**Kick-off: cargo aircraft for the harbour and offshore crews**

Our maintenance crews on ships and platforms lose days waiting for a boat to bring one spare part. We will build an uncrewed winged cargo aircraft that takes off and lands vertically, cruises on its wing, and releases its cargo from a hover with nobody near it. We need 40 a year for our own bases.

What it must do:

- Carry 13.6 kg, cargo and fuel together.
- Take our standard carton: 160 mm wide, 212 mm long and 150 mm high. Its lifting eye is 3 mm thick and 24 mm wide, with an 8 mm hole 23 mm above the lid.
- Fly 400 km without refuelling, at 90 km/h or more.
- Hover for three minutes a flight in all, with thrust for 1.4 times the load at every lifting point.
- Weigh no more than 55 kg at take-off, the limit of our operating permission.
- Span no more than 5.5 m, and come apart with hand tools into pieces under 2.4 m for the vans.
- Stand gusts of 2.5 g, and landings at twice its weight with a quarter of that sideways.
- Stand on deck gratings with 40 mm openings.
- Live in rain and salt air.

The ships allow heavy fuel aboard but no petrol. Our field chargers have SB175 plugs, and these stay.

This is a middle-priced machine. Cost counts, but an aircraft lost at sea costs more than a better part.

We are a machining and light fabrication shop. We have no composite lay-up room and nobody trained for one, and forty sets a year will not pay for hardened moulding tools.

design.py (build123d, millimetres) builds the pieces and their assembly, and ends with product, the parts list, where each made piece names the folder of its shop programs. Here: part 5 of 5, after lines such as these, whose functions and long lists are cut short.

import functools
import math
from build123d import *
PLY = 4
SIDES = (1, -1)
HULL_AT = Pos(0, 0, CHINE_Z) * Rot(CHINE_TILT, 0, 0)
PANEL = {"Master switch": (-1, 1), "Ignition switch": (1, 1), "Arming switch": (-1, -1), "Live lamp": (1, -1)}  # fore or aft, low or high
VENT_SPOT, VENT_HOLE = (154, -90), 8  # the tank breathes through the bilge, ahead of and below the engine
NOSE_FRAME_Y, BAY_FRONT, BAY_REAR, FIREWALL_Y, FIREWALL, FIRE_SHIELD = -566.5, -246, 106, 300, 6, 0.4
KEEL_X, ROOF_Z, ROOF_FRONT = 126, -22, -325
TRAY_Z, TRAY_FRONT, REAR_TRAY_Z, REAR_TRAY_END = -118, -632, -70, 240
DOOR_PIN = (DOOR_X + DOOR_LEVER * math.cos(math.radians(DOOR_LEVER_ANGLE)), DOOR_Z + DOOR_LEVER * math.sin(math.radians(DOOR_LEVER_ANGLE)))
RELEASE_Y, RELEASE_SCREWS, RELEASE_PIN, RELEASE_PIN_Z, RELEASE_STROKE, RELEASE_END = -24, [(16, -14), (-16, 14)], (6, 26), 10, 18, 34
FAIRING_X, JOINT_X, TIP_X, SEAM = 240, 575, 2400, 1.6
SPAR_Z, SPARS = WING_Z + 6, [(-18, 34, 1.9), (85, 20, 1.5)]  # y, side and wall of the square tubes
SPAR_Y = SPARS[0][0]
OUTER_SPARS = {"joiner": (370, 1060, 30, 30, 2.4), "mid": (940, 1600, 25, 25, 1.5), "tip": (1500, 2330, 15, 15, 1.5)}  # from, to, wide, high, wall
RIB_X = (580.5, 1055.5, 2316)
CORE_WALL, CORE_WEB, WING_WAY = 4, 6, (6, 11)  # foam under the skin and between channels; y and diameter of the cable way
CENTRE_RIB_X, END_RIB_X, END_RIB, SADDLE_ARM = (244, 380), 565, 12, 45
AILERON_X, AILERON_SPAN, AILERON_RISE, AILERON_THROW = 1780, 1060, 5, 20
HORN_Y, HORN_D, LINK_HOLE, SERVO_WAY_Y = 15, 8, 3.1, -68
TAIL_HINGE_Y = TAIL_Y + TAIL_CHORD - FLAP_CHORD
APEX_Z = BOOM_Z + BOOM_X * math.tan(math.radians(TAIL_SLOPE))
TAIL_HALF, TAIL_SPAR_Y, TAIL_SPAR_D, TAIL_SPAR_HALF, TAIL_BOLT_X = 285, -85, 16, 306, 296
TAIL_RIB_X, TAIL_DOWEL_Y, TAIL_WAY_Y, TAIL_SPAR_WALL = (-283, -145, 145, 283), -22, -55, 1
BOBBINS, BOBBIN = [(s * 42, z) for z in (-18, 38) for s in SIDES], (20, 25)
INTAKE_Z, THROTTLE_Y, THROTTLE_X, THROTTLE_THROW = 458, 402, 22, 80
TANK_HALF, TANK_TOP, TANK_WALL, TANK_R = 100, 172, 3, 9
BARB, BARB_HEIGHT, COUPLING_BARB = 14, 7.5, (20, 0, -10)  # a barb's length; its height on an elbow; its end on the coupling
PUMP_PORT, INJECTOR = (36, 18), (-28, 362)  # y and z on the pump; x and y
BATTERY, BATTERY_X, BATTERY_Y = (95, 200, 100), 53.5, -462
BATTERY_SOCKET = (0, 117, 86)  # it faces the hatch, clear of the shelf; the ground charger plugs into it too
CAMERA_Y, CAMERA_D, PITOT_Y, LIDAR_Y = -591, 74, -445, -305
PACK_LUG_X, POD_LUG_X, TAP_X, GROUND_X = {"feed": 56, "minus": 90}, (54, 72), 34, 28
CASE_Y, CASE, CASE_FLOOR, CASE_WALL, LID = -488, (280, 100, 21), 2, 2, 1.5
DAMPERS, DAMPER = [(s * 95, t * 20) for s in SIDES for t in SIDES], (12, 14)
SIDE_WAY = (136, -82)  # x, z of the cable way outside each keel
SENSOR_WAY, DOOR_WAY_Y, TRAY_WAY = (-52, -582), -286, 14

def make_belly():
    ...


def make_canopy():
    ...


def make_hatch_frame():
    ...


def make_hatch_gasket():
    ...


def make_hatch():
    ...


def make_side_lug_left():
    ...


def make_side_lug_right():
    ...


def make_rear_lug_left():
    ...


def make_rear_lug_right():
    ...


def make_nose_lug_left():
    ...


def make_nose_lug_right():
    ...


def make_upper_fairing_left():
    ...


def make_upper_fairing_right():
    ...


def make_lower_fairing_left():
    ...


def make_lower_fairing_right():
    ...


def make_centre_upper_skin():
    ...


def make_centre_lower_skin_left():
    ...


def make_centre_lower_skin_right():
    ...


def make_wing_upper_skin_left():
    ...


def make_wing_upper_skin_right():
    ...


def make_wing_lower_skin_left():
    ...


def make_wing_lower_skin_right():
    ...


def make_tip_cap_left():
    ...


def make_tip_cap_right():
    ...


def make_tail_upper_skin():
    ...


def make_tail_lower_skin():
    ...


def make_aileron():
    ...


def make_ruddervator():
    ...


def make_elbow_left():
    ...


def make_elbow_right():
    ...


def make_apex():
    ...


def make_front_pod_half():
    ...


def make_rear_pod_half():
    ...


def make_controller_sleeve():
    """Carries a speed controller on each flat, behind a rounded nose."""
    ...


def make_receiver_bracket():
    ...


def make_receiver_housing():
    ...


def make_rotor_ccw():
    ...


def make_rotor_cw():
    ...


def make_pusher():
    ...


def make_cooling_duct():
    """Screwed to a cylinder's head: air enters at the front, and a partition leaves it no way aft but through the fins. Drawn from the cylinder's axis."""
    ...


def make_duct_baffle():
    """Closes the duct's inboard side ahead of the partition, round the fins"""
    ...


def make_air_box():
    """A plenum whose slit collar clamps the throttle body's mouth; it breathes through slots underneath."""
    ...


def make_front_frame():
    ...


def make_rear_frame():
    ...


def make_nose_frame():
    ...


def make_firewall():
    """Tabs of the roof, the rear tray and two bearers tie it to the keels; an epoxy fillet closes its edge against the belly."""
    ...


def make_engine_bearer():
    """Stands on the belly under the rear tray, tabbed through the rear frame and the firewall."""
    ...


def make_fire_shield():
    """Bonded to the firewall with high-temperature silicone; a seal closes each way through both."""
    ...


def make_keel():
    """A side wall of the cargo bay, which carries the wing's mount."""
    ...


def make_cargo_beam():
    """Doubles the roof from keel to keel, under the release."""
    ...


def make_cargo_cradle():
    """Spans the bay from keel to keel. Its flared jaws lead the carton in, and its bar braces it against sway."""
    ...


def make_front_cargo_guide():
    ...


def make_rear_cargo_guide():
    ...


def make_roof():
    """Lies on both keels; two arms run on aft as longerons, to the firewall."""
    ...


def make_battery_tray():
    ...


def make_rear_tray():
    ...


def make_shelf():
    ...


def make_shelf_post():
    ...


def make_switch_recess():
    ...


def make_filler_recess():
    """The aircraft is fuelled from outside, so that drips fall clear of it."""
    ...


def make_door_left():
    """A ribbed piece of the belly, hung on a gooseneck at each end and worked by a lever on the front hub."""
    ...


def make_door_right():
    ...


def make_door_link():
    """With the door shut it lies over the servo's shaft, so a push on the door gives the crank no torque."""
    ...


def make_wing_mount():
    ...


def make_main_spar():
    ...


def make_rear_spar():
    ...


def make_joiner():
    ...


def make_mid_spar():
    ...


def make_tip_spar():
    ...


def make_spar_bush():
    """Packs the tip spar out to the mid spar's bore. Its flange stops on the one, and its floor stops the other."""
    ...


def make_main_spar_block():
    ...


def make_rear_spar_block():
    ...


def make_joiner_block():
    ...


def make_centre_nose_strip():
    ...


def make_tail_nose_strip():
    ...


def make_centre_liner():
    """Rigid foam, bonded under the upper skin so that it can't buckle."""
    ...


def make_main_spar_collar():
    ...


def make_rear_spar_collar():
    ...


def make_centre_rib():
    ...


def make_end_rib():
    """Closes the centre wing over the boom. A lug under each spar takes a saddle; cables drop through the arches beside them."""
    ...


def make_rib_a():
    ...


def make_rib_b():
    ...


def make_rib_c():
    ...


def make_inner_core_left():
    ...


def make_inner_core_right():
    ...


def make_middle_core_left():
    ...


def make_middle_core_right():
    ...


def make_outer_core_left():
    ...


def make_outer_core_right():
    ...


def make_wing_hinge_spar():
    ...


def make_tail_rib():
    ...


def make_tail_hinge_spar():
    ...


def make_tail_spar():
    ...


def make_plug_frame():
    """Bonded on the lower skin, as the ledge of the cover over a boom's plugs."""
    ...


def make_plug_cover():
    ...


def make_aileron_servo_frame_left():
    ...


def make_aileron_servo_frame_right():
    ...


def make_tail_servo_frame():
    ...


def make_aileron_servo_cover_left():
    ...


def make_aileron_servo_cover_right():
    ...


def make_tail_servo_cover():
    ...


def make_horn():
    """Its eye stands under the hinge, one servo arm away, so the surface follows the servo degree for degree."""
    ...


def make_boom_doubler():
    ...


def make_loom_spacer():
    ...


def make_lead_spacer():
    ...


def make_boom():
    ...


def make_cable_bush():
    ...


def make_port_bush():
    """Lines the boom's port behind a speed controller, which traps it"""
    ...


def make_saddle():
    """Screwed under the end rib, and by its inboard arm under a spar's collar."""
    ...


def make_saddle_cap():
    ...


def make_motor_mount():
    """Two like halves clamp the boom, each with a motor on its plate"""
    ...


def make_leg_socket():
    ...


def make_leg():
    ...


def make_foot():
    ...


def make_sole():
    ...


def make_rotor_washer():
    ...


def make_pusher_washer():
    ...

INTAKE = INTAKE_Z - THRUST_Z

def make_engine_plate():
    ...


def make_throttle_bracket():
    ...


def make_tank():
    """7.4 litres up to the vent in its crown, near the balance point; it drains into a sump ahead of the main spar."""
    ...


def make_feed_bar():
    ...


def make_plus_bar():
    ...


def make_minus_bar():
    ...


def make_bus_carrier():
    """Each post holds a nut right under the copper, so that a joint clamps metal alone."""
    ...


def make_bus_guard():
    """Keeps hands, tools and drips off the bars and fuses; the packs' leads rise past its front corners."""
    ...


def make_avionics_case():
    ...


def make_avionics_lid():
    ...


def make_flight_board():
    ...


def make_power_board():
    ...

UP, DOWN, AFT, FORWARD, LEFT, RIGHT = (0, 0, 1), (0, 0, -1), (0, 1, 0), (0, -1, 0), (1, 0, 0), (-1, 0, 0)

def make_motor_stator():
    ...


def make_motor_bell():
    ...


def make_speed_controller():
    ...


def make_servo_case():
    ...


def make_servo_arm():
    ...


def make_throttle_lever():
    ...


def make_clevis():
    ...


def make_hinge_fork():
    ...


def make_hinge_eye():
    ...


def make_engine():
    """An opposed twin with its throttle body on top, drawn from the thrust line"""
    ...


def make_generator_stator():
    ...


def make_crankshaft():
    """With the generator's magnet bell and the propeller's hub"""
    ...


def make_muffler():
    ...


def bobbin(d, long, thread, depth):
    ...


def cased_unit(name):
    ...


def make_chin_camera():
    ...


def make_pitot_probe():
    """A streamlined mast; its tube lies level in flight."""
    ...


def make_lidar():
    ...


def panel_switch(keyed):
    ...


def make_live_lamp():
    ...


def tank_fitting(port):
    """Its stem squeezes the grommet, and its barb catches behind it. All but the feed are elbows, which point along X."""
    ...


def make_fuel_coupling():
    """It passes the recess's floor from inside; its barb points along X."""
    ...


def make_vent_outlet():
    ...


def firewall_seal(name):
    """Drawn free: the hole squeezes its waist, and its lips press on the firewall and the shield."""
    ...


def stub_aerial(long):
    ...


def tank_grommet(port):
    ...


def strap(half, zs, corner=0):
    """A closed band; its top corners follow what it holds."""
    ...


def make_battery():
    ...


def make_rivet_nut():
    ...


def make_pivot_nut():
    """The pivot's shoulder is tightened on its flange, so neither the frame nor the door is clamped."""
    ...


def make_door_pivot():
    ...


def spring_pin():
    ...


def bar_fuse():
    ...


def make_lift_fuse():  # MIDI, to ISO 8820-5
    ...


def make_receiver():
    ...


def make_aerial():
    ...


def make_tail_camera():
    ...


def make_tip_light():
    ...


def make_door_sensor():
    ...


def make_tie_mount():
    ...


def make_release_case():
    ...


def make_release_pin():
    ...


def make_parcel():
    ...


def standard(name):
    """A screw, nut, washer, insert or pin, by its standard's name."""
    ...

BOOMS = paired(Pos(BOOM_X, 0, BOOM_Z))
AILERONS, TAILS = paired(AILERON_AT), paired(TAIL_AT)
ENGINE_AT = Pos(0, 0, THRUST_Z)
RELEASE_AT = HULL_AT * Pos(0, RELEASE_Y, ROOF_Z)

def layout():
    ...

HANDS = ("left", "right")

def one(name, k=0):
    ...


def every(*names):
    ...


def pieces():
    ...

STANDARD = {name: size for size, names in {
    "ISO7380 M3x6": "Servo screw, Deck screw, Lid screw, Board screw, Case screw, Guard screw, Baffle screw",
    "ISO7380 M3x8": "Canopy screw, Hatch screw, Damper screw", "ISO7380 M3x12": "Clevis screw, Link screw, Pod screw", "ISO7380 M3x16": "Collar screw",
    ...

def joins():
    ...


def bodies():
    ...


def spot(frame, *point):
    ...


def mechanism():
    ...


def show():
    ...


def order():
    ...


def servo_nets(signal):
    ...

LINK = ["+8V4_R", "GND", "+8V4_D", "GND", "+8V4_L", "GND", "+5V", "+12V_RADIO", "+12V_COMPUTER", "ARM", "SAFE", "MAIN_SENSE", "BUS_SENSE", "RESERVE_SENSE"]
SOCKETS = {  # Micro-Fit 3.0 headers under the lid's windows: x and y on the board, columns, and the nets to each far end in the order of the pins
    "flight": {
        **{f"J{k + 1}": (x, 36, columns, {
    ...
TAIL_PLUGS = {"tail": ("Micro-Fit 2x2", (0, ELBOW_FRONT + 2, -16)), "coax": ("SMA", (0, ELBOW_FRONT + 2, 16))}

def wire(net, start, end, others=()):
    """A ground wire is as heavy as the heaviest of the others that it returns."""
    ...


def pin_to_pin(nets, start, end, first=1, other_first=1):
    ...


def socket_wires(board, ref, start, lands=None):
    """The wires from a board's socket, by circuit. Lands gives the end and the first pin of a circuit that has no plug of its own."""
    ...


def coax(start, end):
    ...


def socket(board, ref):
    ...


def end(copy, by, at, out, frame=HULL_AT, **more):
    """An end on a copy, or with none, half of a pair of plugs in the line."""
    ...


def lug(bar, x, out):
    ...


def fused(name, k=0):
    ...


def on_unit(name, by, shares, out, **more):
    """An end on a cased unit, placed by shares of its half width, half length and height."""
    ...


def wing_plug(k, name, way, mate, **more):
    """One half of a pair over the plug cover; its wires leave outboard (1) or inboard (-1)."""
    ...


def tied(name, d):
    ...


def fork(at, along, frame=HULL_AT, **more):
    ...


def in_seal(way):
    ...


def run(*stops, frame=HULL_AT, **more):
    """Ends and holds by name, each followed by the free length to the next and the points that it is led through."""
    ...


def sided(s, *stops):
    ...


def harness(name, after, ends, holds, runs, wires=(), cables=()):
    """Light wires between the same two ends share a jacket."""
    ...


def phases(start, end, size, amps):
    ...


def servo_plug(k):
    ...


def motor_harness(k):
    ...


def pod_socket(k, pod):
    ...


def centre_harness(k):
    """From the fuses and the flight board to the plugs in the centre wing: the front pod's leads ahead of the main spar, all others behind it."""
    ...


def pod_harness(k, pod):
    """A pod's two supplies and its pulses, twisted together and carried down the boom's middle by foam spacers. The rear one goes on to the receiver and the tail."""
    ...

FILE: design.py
def tail_harnesses(k):
    """The servo's lead, and the coax of the aerial (left) or the camera (right); both reach out of the elbow's mouth."""
    s, hand, world = SIDES[k], HANDS[k].capitalize(), Location()
    plugs = {name: end(f"Elbow {HANDS[k]}-1", by, at, AFT, BOOMS[k], row=LEFT, mates=f"{hand} rear pod.{name.replace('coax', 'aft')}", after="@tail", fitted_in_place=True)
             for name, (by, at) in TAIL_PLUGS.items()}

    def in_tail(x, y=TAIL_WAY_Y, z=0):
        return tuple(spot(TAILS[k], s * x, y, z))
    if k:
        far = end("Tail camera-1", "lead", (0, 0, -14), DOWN, PLACES["Tail camera"][0])
        servo_way = [430, in_tail(TAIL_HALF + 20, -48), in_tail(145, -48), in_tail(96, -44), in_tail(76, -16)]
        coax_way = [885, in_tail(TAIL_HALF + 20, -62), in_tail(145, -62), in_tail(40, SERVO_WAY_Y, 2), in_tail(0, SERVO_WAY_Y, 2), in_tail(-145), in_tail(-TAIL_HALF - 20),
                    (0, TAIL_HINGE_Y + TAIL_SPAR_Y, APEX_Z)]
    else:
        far, coax_way = end("Aerial-1", "lead", (0, 0, -9), DOWN, PLACES["Aerial"][0]), [70]
        servo_way = [600, in_tail(TAIL_HALF + 20), in_tail(145), in_tail(20, SERVO_WAY_Y, 2), in_tail(-60, SERVO_WAY_Y, 2), in_tail(-84)]
    return [harness(f"{hand} tail", "Aerial-1", {"boom": plugs["tail"], "servo": servo_plug(2 + k)}, {}, [run("boom", *servo_way, "servo", frame=world)],
                    pin_to_pin(SOCKETS["flight"][pod_socket(k, 1)][-1]["tail"], "boom", "servo")),
            harness(f"{hand} coax", "Aerial-1", {"boom": plugs["coax"], "far": far}, {}, [run("boom", *coax_way, "far", frame=world)], cables=[coax("boom", "far")])]


def wing_harness(k):
    """Taped behind the spars. The servo's lead has slack for its cover to be let down."""
    s, hand, world = SIDES[k], HANDS[k], Location()
    nets = SOCKETS["flight"][pod_socket(k, 1)][-1]["wing"]
    ends = {"wing": wing_plug(k, "wing", 1, "centre", after=one("Joiner bolt", k)), "servo": servo_plug(k),
            "light": end(one("Tip light", k), "solder", (0, 0, -12), DOWN, PLACES["Tip light"][k], row=AFT, pitch=2.5)}
    holds = {"fork": fork((s * (AILERON_X - 120), WING_WAY[0], SPAR_Z), LEFT, world)}
    for name, spar, x in (("joiner", "Joiner", 680), ("mid", "Mid spar", 1180), ("tip", "Tip spar", 2050)):
        holds[name] = fork((s * x, SPAR_Y + OUTER_SPARS[name][2] / 2 + 2.5, SPAR_Z), LEFT, world, by="tape", on=one(spar, k))
    ribs = [(s * x, WING_WAY[0], SPAR_Z) for x in RIB_X]
    bay = [tuple(spot(AILERONS[k], s * x, y, 2)) for x, y in ((-78, -20), (-45, SERVO_WAY_Y), (10, SERVO_WAY_Y))]
    runs = [run("wing", 225, (s * END_RIB_X, 10, SPAR_Z), "joiner", 515, ribs[1], "mid", 495, "fork", frame=world), run("fork", 120, bay[0], "servo", frame=world),
            run("fork", 405, *bay[1:], "tip", 388, ribs[2], "light", frame=world)]
    return harness(f"{hand} wing", f"Inner core {hand}-1", ends, holds, runs, pin_to_pin(nets[:3], "wing", "servo") + pin_to_pin(nets[3:], "wing", "light", 4))


def battery_harness(k):
    """The leads arch, so that the plug can be drawn up under the hatch."""
    s = SIDES[k]
    ends = {"pack": end(one("Battery", k), "SB175", BATTERY_SOCKET, UP, PLACES["Battery"][k], row=(-s, 0, 0), keyed="the two packs are in parallel, and may be swapped"),
            "plus": lug("feed", s * PACK_LUG_X["feed"], (s, 0, 0)), "minus": lug("minus", s * PACK_LUG_X["minus"], (s * 0.5, -1, 0))}
    runs = [run(*sided(s, "pack", 170, (74, -343, 56), (100, -330, 68), (114, -306, 44), "plus")), run(*sided(s, "pack", 290, (54, -347, 74), (98, -345, 92), (136, -322, 62), (128, -290, 18), "minus"))]
    return harness(f"{HANDS[k]} pack", one("Battery strap"), ends, {}, runs,
                   [["PACK", "pack.1", "plus.1", "25 mm2 silicone red", 130], ["GND", "pack.2", "minus.1", "25 mm2 silicone black", 130]])


def fuselage_harness():
    ends = {"flight": socket("flight", "J3"), "power": socket("power", "J1"), "supply": fused("Supply fuse"), "feed": fused("Tap fuse"), "bus": fused("Tap fuse", 1),
            "minus": lug("minus", GROUND_X, FORWARD), "coil": on_unit("Contactor", "lead", (-0.5, -1, 0.7), FORWARD, row=LEFT),
            "backup": on_unit("Backup pack", "XT30", (0.6, 0.4, 1), UP, row=AFT),
            "ecu": on_unit("Engine controller", "Micro-Fit 2x3", (0, -0.7, 1), UP, row=AFT, fitted_in_place=True),
            "release": end("Release case-1", "JST PA 4", (12, RELEASE_END, 10), AFT, RELEASE_AT, row=LEFT, fitted_in_place=True),
            **{name: end(one(piece), "solder", (0, 0, -24), DOWN, PLACES[piece][0], row=LEFT, pitch=2.5) for name, piece in zip(("master", "kill", "key", "lamp"), PANEL)}}
    holds = {"shelf": tied("shelf", 10), "bars": fork((0, -354, 28), AFT), "low": fork((0, -338, -30), UP), "panel": fork((95, -320, -62), LEFT), **keel_ties("left", 6),
             "aft": fork((108, 142, -48), (-1, 0, 0.7))}
    runs = [run("flight", 160, (-60, -446, 80), (-8, -425, 62), "shelf"), run("power", 120, (22, -444, 76), (4, -422, 52), "shelf"),
            run("shelf", 21.5, "bars", 70, (0, -332, 0), "low", 125, (16, -324, -58), "panel"),
            run("bars", 40, "supply"), run("bars", 50, "feed"), run("bars", 90, (12, -306, 26), (22, -286, 24), "bus"),
            run("bars", 145, (22, -326, 8), (45, -300, 0), "minus"), run("bars", 65, (-12, -332, 14), "coil"), run("low", 90, (-16, -324, -52), (-40, -317, -48), "backup"),
            *(run("panel", 56, name) for name in ("master", "kill", "key", "lamp")),
            run("frame0", 260, (100, -272, -52), (SIDE_WAY[0] - 4, -275, -74), (SIDE_WAY[0], BAY_FRONT, SIDE_WAY[1]), "front", 103, "middle", 103, "rear",
                115, (SIDE_WAY[0], BAY_REAR + 6, SIDE_WAY[1]), "aft", cover="braid"),
            run("aft", 85, (82, 150, -14), "ecu"), run("aft", 190, (76, 124, -14), (24, 56, -17), "release")]
    for k, (hand, s) in enumerate(zip(HANDS, SIDES)):
        ends |= {f"door{k}": servo_plug(5 + k), f"shut{k}": end(one("Door sensor", k), "lead", (0, 0, 10), UP, PLACES["Door sensor"][k], row=LEFT)}
        holds[f"frame{k}"] = tied(f"{hand} frame", 6)
        runs += [run(*sided(s, "low", 122, (2, -305, -60), (6, -275, -50), f"frame{k}", 100, (56, -278, -50), (70, -298, -62), f"door{k}")),
                 run(f"frame{k}", 180, (s * 90, -278, -54), (s * DOOR_PIN[0], DOOR_WAY_Y, TRAY_Z), f"shut{k}")]
    wires = sum([*socket_wires("flight", "J3", "flight", {"ecu": ("ecu", 3)}).values(), *socket_wires("power", "J1", "power").values()], [])
    wires += [wire("PACK", "supply.1", "master.3"), wire("BACKUP", "backup.2", "master.4"), wire("KEY", "feed.1", "key.2")]
    return harness("Fuselage", every("Post screw")[-1], ends, holds, runs, wires + pin_to_pin(["KILL", "KILL_RETURN"], "kill", "ecu", 1, 5))


def keel_ties(hand, d):
    return {place: tied(f"{hand} {place} keel", d) for place in ("front", "middle", "rear")}


def avionics_harnesses():
    under, last = TRAY_Z - PLY, every("Post screw")[-1]
    units = (("computer", "Vision computer", -1), ("radio", "Radio", 1))
    payload = {"board": socket("flight", "J5"), **{name: on_unit(unit, f"JST PA {pins}", (s * 0.3, -0.75, 1), UP, row=LEFT) for pins, (name, unit, s) in enumerate(units, 5)}}
    video = {name: on_unit(unit, "JST GH 4", (-s * 0.7, 0.75, 1), UP, row=AFT, keyed="the lead works either way round") for name, unit, s in units}
    sensors = {"board": socket("flight", "J6"), "pitot": end("Pitot probe-1", "lead", (0, PITOT_Y - 19, under - 14), FORWARD, row=UP),
               "lidar": end("Lidar-1", "lead", (-8, LIDAR_Y - 14, under - 14), FORWARD, row=LEFT)}
    camera = {"camera": end("Chin camera-1", "SMA", (0, CAMERA_Y, under), UP), "computer": on_unit("Vision computer", "SMA", (-0.75, -0.75, 1), UP)}
    return [
        harness("Board link", one("Lid screw"), {"power": socket("power", "J2"), "link": socket("flight", "J4")}, {},
                [run("power", 135, (-14, CASE_Y - 48, 92), "link")], pin_to_pin(LINK, "power", "link")),
        harness("Payload", last, payload, {"lid": tied("lid", 5)},
                [run("board", 110, (-60, -512, 76), (-10, -510, 64), "lid", 145, (-30, -468, 96), (-66, -432, 94), "computer"), run("lid", 150, (40, -466, 84), (66, -432, 76), "radio")],
                sum(socket_wires("flight", "J5", "board").values(), [])),
        harness("Video", last, video, {}, [run("computer", 100, (0, -376, 76), "radio")], pin_to_pin(["ETH_TX_P", "ETH_TX_N", "ETH_RX_P", "ETH_RX_N"], "computer", "radio")),
        harness("Sensors", last, sensors, {"nose": tied("nose", 4), "fork": fork((-14, -500, under - 10), AFT)},
                [run("board", 145, (-82, -548, 74), (-58, -574, 30), "nose", 205, (*SENSOR_WAY, TRAY_Z), (-40, -552, under - 14), "fork", cover="braid"),
                 run("fork", 43, "pitot"), run("fork", 190, (-16, PITOT_Y, under - 10), "lidar")],
                sum(socket_wires("flight", "J6", "board").values(), [])),
        harness("Chin camera", last, camera, {}, [run("camera", 400, (-4, -586, 10), (-50, -556, 66), (-84, -500, 84), (-86, -440, 94), "computer")], cables=[coax("camera", "computer")])]


def engine_harnesses():
    world, last = Location(), every("Post screw")[-1]
    control = {"ecu": on_unit("Engine controller", "Micro-Fit 2x7", (0, 0.7, 1), UP, row=LEFT, fitted_in_place=True), "throttle": servo_plug(4),
               "starter": on_unit("Generator regulator", "JST GH 2", (0.75, -0.82, 1), UP, row=AFT),
               "pump": on_unit("Fuel pump", "Micro-Fit 2x1", (0, 0.5, 1), UP, row=AFT), "engine": end("Engine-1", "Micro-Fit 2x4", (33, 352, 0), LEFT, ENGINE_AT, row=AFT, fitted_in_place=True)}
    stator = {"regulator": on_unit("Generator regulator", "MR60", (0.3, 0.82, 1), UP, row=LEFT, fitted_in_place=True),
              "stator": end("Generator stator-1", "lead", (-13, 462, 24), (-0.4, -0.7, 0.6), ENGINE_AT, row=(0.88, 0, 0.48), pitch=3)}
    charge = {"regulator": on_unit("Generator regulator", "XT60", (0, -0.82, 1), UP, row=LEFT, fitted_in_place=True), "plus": fused("Charge fuse"), "minus": lug("minus", -GROUND_X, (-1, -1, 0))}
    return [
        harness("Engine", last, control, {"fork": fork((74, 250, -12), AFT), "low": in_seal("engine"), "high": in_seal("throttle")},
                [run("ecu", 50, "fork", 66, "low", 90, (76, 340, 396), "engine", frame=world, cover="sleeve"),
                 run("fork", 51, "high", 90, (88, 345, 456), "throttle", frame=world, cover="sleeve"),
                 run("ecu", 105, (33, 216, -4), "pump"), run("ecu", 165, (10, 182, -4), "starter")],
                pin_to_pin(["+12V", "INJECTOR", "IGNITION", "GND", "CRANK", "HEAD_TEMP", "AIR_TEMP"], "ecu", "engine")
                + pin_to_pin(servo_nets("THROTTLE"), "ecu", "throttle", 8) + pin_to_pin(["GND", "+PUMP"], "ecu", "pump", 11)
                + pin_to_pin(["START", "START_RETURN"], "ecu", "starter", 13)),
        harness("Generator", last, stator, {"seal": in_seal("generator")},
                [run("regulator", 105, (-40, 255, 458), "seal", 180, (-22, 332, 450), (-22, 400, 432), "stator", frame=world, cover="sleeve")], phases("regulator", "stator", "AWG16", 10)),
        harness("Charge", last, charge, {**keel_ties("right", 6), "fork": fork((-88, -248, 20), LEFT)},
                [run("regulator", 205, (-84, 146, -2), (-102, 142, -44), (-SIDE_WAY[0], BAY_REAR + 6, SIDE_WAY[1]), "rear", 103, "middle", 103, "front",
                     205, (-142, -210, -50), (-134, -238, 10), "fork"), run("fork", 75, (-46, -250, 20), "plus"), run("fork", 65, (-58, -254, 8), "minus")],
                [["PACK", "regulator.1", "plus.1", "AWG16 silicone red", 10], ["GND", "regulator.2", "minus.1", "AWG16 silicone black", 10]])]


def fuel_hoses():
    """Each is clipped on its barbs. The tank fills through the flank until fuel shows at the vent, under the belly."""
    def barb(name, at, out):
        return end(one(name), "fitting", at, out, PLACES[name][0])

    def hose(name, kind, d, start, finish, *stops, frame=HULL_AT, **holds):
        return harness(name, one("Tank strap"), {"from": start, "to": finish}, holds, [run("from", *stops, "to", frame=frame)], cables=[{"kind": kind, "d": d, "from": "from", "to": "to"}])
    elbow, plain = (BARB, 0, BARB_HEIGHT), "FKM fuel hose"
    return [
        hose("Filler hose", plain, 9, barb("Fuel coupling", COUPLING_BARB, LEFT), barb("Fuel inlet", elbow, LEFT), 185, (150, -172, 30)),
        hose("Vent hose", plain, 5, barb("Tank vent", elbow, LEFT), barb("Vent outlet", (0, 0, -BARB), DOWN), 330, (92, VENT_SPOT[1], 175), (146, VENT_SPOT[1], 90), (148, VENT_SPOT[1], 10),
             "keel", 135, (147, VENT_SPOT[1], -84), (138, VENT_SPOT[1], -136), keel=tied("vent", 5)),
        hose("Suction hose", plain, 5, barb("Fuel outlet", (0, 0, BARB), UP), barb("Fuel pump", (0, -PUMP_PORT[0], PUMP_PORT[1]), FORWARD), 228, (-20, 108, 426), frame=Location()),
        hose("Pressure hose", "fire-sleeved " + plain, 7, barb("Fuel pump", (0, *PUMP_PORT), AFT), barb("Engine", (*INJECTOR, INTAKE), RIGHT),
             130, (-31, 265, 430), "seal", 92, (-68, 338, INTAKE_Z), frame=Location(), seal=in_seal("fuel"))]


def harnesses():
    sides = [entry for k in range(2) for entry in (centre_harness(k), pod_harness(k, 0), pod_harness(k, 1), *tail_harnesses(k), wing_harness(k), battery_harness(k))]
    return [*map(motor_harness, range(8)), *sides, fuselage_harness(), *avionics_harnesses(), *engine_harnesses(), *fuel_hoses()]


def placed(name, piece=None):
    return [place * (piece or standard(STANDARD[name])) for place in PLACES[name]]


if __name__ == "__main__":
    PLACES = layout()
    assembly = Compound(children=[
        *placed("Servo screw"),  # Servo screw
        *placed("Deck screw"),  # Deck screw
        *placed("Lid screw"),  # Lid screw
        *placed("Board screw"),  # Board screw
        *placed("Case screw"),  # Case screw
        *placed("Canopy screw"),  # Canopy screw
        *placed("Hatch screw"),  # Hatch screw
        *placed("Damper screw"),  # Damper screw
        *placed("Clevis screw"),  # Clevis screw
        *placed("Link screw"),  # Link screw
        *placed("Pod screw"),  # Pod screw
        *placed("Collar screw"),  # Collar screw
        *placed("Sensor screw"),  # Sensor screw
        *placed("Rotor screw"),  # Rotor screw
        *placed("Tail bolt"),  # Tail bolt
        *placed("Bracket screw"),  # Bracket screw
        *placed("Release screw"),  # Release screw
        *placed("Post screw"),  # Post screw
        *placed("Elbow screw"),  # Elbow screw
        *placed("Leg bolt"),  # Leg bolt
        *placed("Duct screw"),  # Duct screw
        *placed("Motor screw"),  # Motor screw
        *placed("Cap screw"),  # Cap screw
        *placed("Pusher screw"),  # Pusher screw
        *placed("Clamp screw"),  # Clamp screw
        *placed("Bar screw"),  # Bar screw
        *placed("Socket screw"),  # Socket screw
        *placed("Joiner bolt"),  # Joiner bolt
        *placed("Mount screw"),  # Mount screw
        *placed("Bobbin screw"),  # Bobbin screw
        *placed("Saddle screw"),  # Saddle screw
        *placed("Firewall screw"),  # Firewall screw
        *placed("Engine screw"),  # Engine screw
        *placed("Rear spar bolt"),  # Rear spar bolt
        *placed("Main spar bolt"),  # Main spar bolt
        *placed("Cover screw"),  # Cover screw
        *placed("Housing screw"),  # Housing screw
        *placed("Controller screw"),  # Controller screw
        *placed("Tail nut"),  # Tail nut
        *placed("Pushrod nut"),  # Pushrod nut
        *placed("Pod nut"),  # Pod nut
        *placed("Link nut"),  # Link nut
        *placed("Clevis nut"),  # Clevis nut
        *placed("Collar nut"),  # Collar nut
        *placed("Leg nut"),  # Leg nut
        *placed("Elbow nut"),  # Elbow nut
        *placed("Switch nut"),  # Switch nut
        *placed("Mount washer"),  # Mount washer
        *placed("Firewall washer"),  # Firewall washer
        *placed("Servo insert"),  # Servo insert
        *placed("Deck insert"),  # Deck insert
        *placed("Lug insert"),  # Lug insert
        *placed("Hatch insert"),  # Hatch insert
        *placed("Bar nut"),  # Bar nut
        *placed("Bar washer"),  # Bar washer
        *placed("Guard insert"),  # Guard insert
        *placed("Guard screw"),  # Guard screw
        *placed("Baffle screw"),  # Baffle screw
        *placed("Arm screw"),  # Arm screw
        *placed("Plug cover screw"),  # Plug cover screw
        *placed("Elbow bolt"),  # Elbow bolt
        *placed("Elbow bolt nut"),  # Elbow bolt nut
        *placed("Elbow washer"),  # Elbow washer
        *placed("Coupling nut"),  # Coupling nut
        *placed("Tail dowel"),  # Tail dowel
        *placed("Wing dowel"),  # Wing dowel
        *placed("Pushrod"),  # Pushrod
        *placed("Rib A", make_rib_a()),  # Rib A
        *placed("Rib B", make_rib_b()),  # Rib B
        *placed("Rib C", make_rib_c()),  # Rib C

        *placed("Inner core left", make_inner_core_left()),  # Inner core left
        *placed("Inner core right", make_inner_core_right()),  # Inner core right
        *placed("Middle core left", make_middle_core_left()),  # Middle core left
        *placed("Middle core right", make_middle_core_right()),  # Middle core right
        *placed("Outer core left", make_outer_core_left()),  # Outer core left
        *placed("Outer core right", make_outer_core_right()),  # Outer core right
        *placed("Centre liner", make_centre_liner()),  # Centre liner
        *placed("Centre nose strip", make_centre_nose_strip()),  # Centre nose strip
        *placed("Tail nose strip", make_tail_nose_strip()),  # Tail nose strip
        *placed("Centre rib", make_centre_rib()),  # Centre rib
        *placed("Tail rib", make_tail_rib()),  # Tail rib
        *placed("Wing hinge spar", make_wing_hinge_spar()),  # Wing hinge spar
        *placed("Tail hinge spar", make_tail_hinge_spar()),  # Tail hinge spar
        *placed("Front frame", make_front_frame()),  # Front frame
        *placed("Rear frame", make_rear_frame()),  # Rear frame
        *placed("Nose frame", make_nose_frame()),  # Nose frame
        *placed("Firewall", make_firewall()),  # Firewall
        *placed("Keel", make_keel()),  # Keel
        *placed("Roof", make_roof()),  # Roof
        *placed("Cargo beam", make_cargo_beam()),  # Cargo beam
        *placed("Cargo cradle", make_cargo_cradle()),  # Cargo cradle
        *placed("Front cargo guide", make_front_cargo_guide()),  # Front cargo guide
        *placed("Rear cargo guide", make_rear_cargo_guide()),  # Rear cargo guide
        *placed("Engine bearer", make_engine_bearer()),  # Engine bearer
        *placed("Battery tray", make_battery_tray()),  # Battery tray
        *placed("Rear tray", make_rear_tray()),  # Rear tray
        *placed("Shelf", make_shelf()),  # Shelf
        *placed("Aileron", make_aileron()),  # Aileron
        *placed("Ruddervator", make_ruddervator()),  # Ruddervator
        *placed("Boom", make_boom()),  # Boom
        *placed("Boom doubler", make_boom_doubler()),  # Boom doubler
        *placed("Loom spacer", make_loom_spacer()),  # Loom spacer
        *placed("Lead spacer", make_lead_spacer()),  # Lead spacer
        *placed("Leg socket", make_leg_socket()),  # Leg socket
        *placed("Leg", make_leg()),  # Leg
        *placed("Foot", make_foot()),  # Foot
        *placed("Saddle", make_saddle()),  # Saddle
        *placed("Saddle cap", make_saddle_cap()),  # Saddle cap
        *placed("End rib", make_end_rib()),  # End rib
        *placed("Main spar collar", make_main_spar_collar()),  # Main spar collar
        *placed("Rear spar collar", make_rear_spar_collar()),  # Rear spar collar
        *placed("Rotor washer", make_rotor_washer()),  # Rotor washer
        *placed("Main spar block", make_main_spar_block()),  # Main spar block
        *placed("Rear spar block", make_rear_spar_block()),  # Rear spar block
        *placed("Joiner block", make_joiner_block()),  # Joiner block
        *placed("Rear spar", make_rear_spar()),  # Rear spar
        *placed("Tail spar", make_tail_spar()),  # Tail spar
        *placed("Wing mount", make_wing_mount()),  # Wing mount
        *placed("Motor mount", make_motor_mount()),  # Motor mount
        *placed("Door link", make_door_link()),  # Door link
        *placed("Shelf post", make_shelf_post()),  # Shelf post
        *placed("Engine plate", make_engine_plate()),  # Engine plate
        *placed("Pusher washer", make_pusher_washer()),  # Pusher washer
        *placed("Avionics case", make_avionics_case()),  # Avionics case
        *placed("Avionics lid", make_avionics_lid()),  # Avionics lid
        *placed("Main spar", make_main_spar()),  # Main spar
        *placed("Joiner", make_joiner()),  # Joiner
        *placed("Mid spar", make_mid_spar()),  # Mid spar
        *placed("Tip spar", make_tip_spar()),  # Tip spar
        *placed("Cooling duct", make_cooling_duct()),  # Cooling duct
        *placed("Duct baffle", make_duct_baffle()),  # Duct baffle
        *placed("Throttle bracket", make_throttle_bracket()),  # Throttle bracket
        *placed("Fire shield", make_fire_shield()),  # Fire shield
        *placed("Feed bar", make_feed_bar()),  # Feed bar
        *placed("Plus bar", make_plus_bar()),  # Plus bar
        *placed("Minus bar", make_minus_bar()),  # Minus bar
        *placed("Tank", make_tank()),  # Tank
        *placed("Sole", make_sole()),  # Sole
        *placed("Hatch gasket", make_hatch_gasket()),  # Hatch gasket
        *placed("Flight board", make_flight_board()),  # Flight board
        *placed("Power board", make_power_board()),  # Power board
        *placed("Motor stator", make_motor_stator()),  # Motor stator
        *placed("Motor bell", make_motor_bell()),  # Motor bell
        *placed("Speed controller", make_speed_controller()),  # Speed controller
        *placed("Rotor CW", make_rotor_cw()),  # Rotor CW
        *placed("Rotor CCW", make_rotor_ccw()),  # Rotor CCW
        *placed("Pusher", make_pusher()),  # Pusher
        *placed("Engine", make_engine()),  # Engine
        *placed("Crankshaft", make_crankshaft()),  # Crankshaft
        *placed("Generator stator", make_generator_stator()),  # Generator stator
        *placed("Muffler", make_muffler()),  # Muffler
        *placed("Throttle lever", make_throttle_lever()),  # Throttle lever
        *placed("Servo case", make_servo_case()),  # Servo case
        *placed("Servo arm", make_servo_arm()),  # Servo arm
        *placed("Clevis", make_clevis()),  # Clevis
        *placed("Release case", make_release_case()),  # Release case
        *placed("Release pin", make_release_pin()),  # Release pin
        *placed("Door pivot", make_door_pivot()),  # Door pivot
        *placed("Boom pin", spring_pin()),  # Boom pin
        *placed("Mount pin", spring_pin()),  # Mount pin
        *placed("Tap fuse", bar_fuse()),  # Tap fuse
        *placed("Supply fuse", bar_fuse()),  # Supply fuse
        *placed("Lift fuse", make_lift_fuse()),  # Lift fuse
        *placed("Charge fuse", bar_fuse()),  # Charge fuse
        *placed("Hinge fork", make_hinge_fork()),  # Hinge fork
        *placed("Hinge eye", make_hinge_eye()),  # Hinge eye
        *placed("Battery", make_battery()),  # Battery
        *placed("Backup pack", cased_unit("Backup pack")),  # Backup pack
        *placed("Contactor", cased_unit("Contactor")),  # Contactor
        *placed("Vision computer", cased_unit("Vision computer")),  # Vision computer
        *placed("Radio", cased_unit("Radio")),  # Radio
        *placed("Engine controller", cased_unit("Engine controller")),  # Engine controller
        *placed("Generator regulator", cased_unit("Generator regulator")),  # Generator regulator
        *placed("Fuel pump", cased_unit("Fuel pump")),  # Fuel pump
        *placed("Fuel coupling", make_fuel_coupling()),  # Fuel coupling
        *placed("Vent outlet", make_vent_outlet()),  # Vent outlet
        *placed("Fuel inlet", tank_fitting("filler")),  # Fuel inlet
        *placed("Tank vent", tank_fitting("vent")),  # Tank vent
        *placed("Fuel outlet", tank_fitting("feed")),  # Fuel outlet
        *placed("Inlet grommet", tank_grommet("filler")),  # Inlet grommet
        *placed("Vent grommet", tank_grommet("vent")),  # Vent grommet
        *placed("Lead seal", firewall_seal("Lead seal")),  # Lead seal
        *placed("Hose seal", firewall_seal("Hose seal")),  # Hose seal
        *placed("Outlet grommet", tank_grommet("feed")),  # Outlet grommet
        *placed("Chin camera", make_chin_camera()),  # Chin camera
        *placed("Lidar", make_lidar()),  # Lidar
        *placed("Pitot probe", make_pitot_probe()),  # Pitot probe
        *placed("Receiver", make_receiver()),  # Receiver
        *placed("Aerial", make_aerial()),  # Aerial
        *placed("Cellular aerial", stub_aerial(50)),  # Cellular aerial
        *placed("Transponder aerial", stub_aerial(70)),  # Transponder aerial
        *placed("Tail camera", make_tail_camera()),  # Tail camera
        *placed("Tip light", make_tip_light()),  # Tip light
        *placed("Door sensor", make_door_sensor()),  # Door sensor
        *placed("Arming switch", panel_switch(keyed=True)),  # Arming switch
        *placed("Ignition switch", panel_switch(keyed=False)),  # Ignition switch
        *placed("Master switch", panel_switch(keyed=False)),  # Master switch
        *placed("Live lamp", make_live_lamp()),  # Live lamp
        *placed("Engine bobbin", bobbin(*BOBBIN, 6, 10)),  # Engine bobbin
        *placed("Damper", bobbin(*DAMPER, 3, 5)),  # Damper
        *placed("Rivet nut", make_rivet_nut()),  # Rivet nut
        *placed("Pivot nut", make_pivot_nut()),  # Pivot nut
        *placed("Battery strap", strap(BATTERY_X + BATTERY[0] / 2, (TRAY_Z - PLY, TRAY_Z + BATTERY[2]))),  # Battery strap
        *placed("Tank strap", strap(TANK_HALF, (ROOF_Z - PLY, TANK_TOP), TANK_R)),  # Tank strap
        *placed("Tie mount", make_tie_mount()),  # Tie mount
        *placed("Parcel", make_parcel()),  # Parcel
        *placed("Hatch", make_hatch()),  # Hatch
        *placed("Upper fairing left", make_upper_fairing_left()),  # Upper fairing left
        *placed("Upper fairing right", make_upper_fairing_right()),  # Upper fairing right
        *placed("Elbow left", make_elbow_left()),  # Elbow left
        *placed("Elbow right", make_elbow_right()),  # Elbow right
        *placed("Apex", make_apex()),  # Apex
        *placed("Front pod half", make_front_pod_half()),  # Front pod half
        *placed("Rear pod half", make_rear_pod_half()),  # Rear pod half
        *placed("Controller sleeve", make_controller_sleeve()),  # Controller sleeve
        *placed("Receiver housing", make_receiver_housing()),  # Receiver housing
        *placed("Air box", make_air_box()),  # Air box
        *placed("Aileron servo cover left", make_aileron_servo_cover_left()),  # Aileron servo cover left
        *placed("Aileron servo cover right", make_aileron_servo_cover_right()),  # Aileron servo cover right
        *placed("Tail servo cover", make_tail_servo_cover()),  # Tail servo cover
        *placed("Lower fairing left", make_lower_fairing_left()),  # Lower fairing left
        *placed("Lower fairing right", make_lower_fairing_right()),  # Lower fairing right
        *placed("Door left", make_door_left()),  # Door left
        *placed("Door right", make_door_right()),  # Door right
        *placed("Switch recess", make_switch_recess()),  # Switch recess
        *placed("Filler recess", make_filler_recess()),  # Filler recess
        *placed("Tip cap left", make_tip_cap_left()),  # Tip cap left
        *placed("Tip cap right", make_tip_cap_right()),  # Tip cap right
        *placed("Horn", make_horn()),  # Horn
        *placed("Hatch frame", make_hatch_frame()),  # Hatch frame
        *placed("Side lug left", make_side_lug_left()),  # Side lug left
        *placed("Side lug right", make_side_lug_right()),  # Side lug right
        *placed("Rear lug left", make_rear_lug_left()),  # Rear lug left
        *placed("Rear lug right", make_rear_lug_right()),  # Rear lug right
        *placed("Nose lug left", make_nose_lug_left()),  # Nose lug left
        *placed("Nose lug right", make_nose_lug_right()),  # Nose lug right
        *placed("Aileron servo frame left", make_aileron_servo_frame_left()),  # Aileron servo frame left
        *placed("Aileron servo frame right", make_aileron_servo_frame_right()),  # Aileron servo frame right
        *placed("Tail servo frame", make_tail_servo_frame()),  # Tail servo frame
        *placed("Receiver bracket", make_receiver_bracket()),  # Receiver bracket
        *placed("Cable bush", make_cable_bush()),  # Cable bush
        *placed("Bus carrier", make_bus_carrier()),  # Bus carrier
        *placed("Bus guard", make_bus_guard()),  # Bus guard
        *placed("Port bush", make_port_bush()),  # Port bush
        *placed("Spar bush", make_spar_bush()),  # Spar bush
        *placed("Plug frame", make_plug_frame()),  # Plug frame
        *placed("Plug cover", make_plug_cover()),  # Plug cover
        *placed("Centre upper skin", make_centre_upper_skin()),  # Centre upper skin
        *placed("Centre lower skin left", make_centre_lower_skin_left()),  # Centre lower skin left
        *placed("Centre lower skin right", make_centre_lower_skin_right()),  # Centre lower skin right
        *placed("Wing upper skin left", make_wing_upper_skin_left()),  # Wing upper skin left
        *placed("Wing upper skin right", make_wing_upper_skin_right()),  # Wing upper skin right
        *placed("Wing lower skin left", make_wing_lower_skin_left()),  # Wing lower skin left
        *placed("Wing lower skin right", make_wing_lower_skin_right()),  # Wing lower skin right
        *placed("Tail upper skin", make_tail_upper_skin()),  # Tail upper skin
        *placed("Tail lower skin", make_tail_lower_skin()),  # Tail lower skin
        *placed("Canopy", make_canopy()),  # Canopy
        *placed("Belly", make_belly()),  # Belly
    ])
    product = {
        "name": "Hybrid VTOL cargo drone",
        "yearly": 40,
        "pieces": pieces(),
        "bodies": bodies(),
        "joins": joins(),
        **mechanism(),
        "balances": True,
        "tools": [{"on": "Release pin-1", "at": spot(RELEASE_AT, 0, 0, RELEASE_PIN_Z), "payload_kg": 13.6}],
        "harnesses": harnesses(),
        "order": order(),
        "show": show(),
        # The dry mass is an estimate: 50 kg at take-off, less 13.6 kg of cargo and fuel.
        "spec": {"grams": 36400, "size": [2 * TIP_X, None, None], "volts": 50, "hot": {"Engine-1": 180, "Muffler-1": 450},
                 "flows": [{"of": "fuel", "bar": 0.05, "in": spot(PLACES["Fuel inlet"][0], BARB - 3, 0, BARB_HEIGHT), "out": spot(PLACES[name][0], *mouth), "bore": 2}
                           for name, mouth in (("Fuel outlet", (0, 0, BARB - 3)), ("Tank vent", (BARB - 3, 0, BARB_HEIGHT)))]},
    }
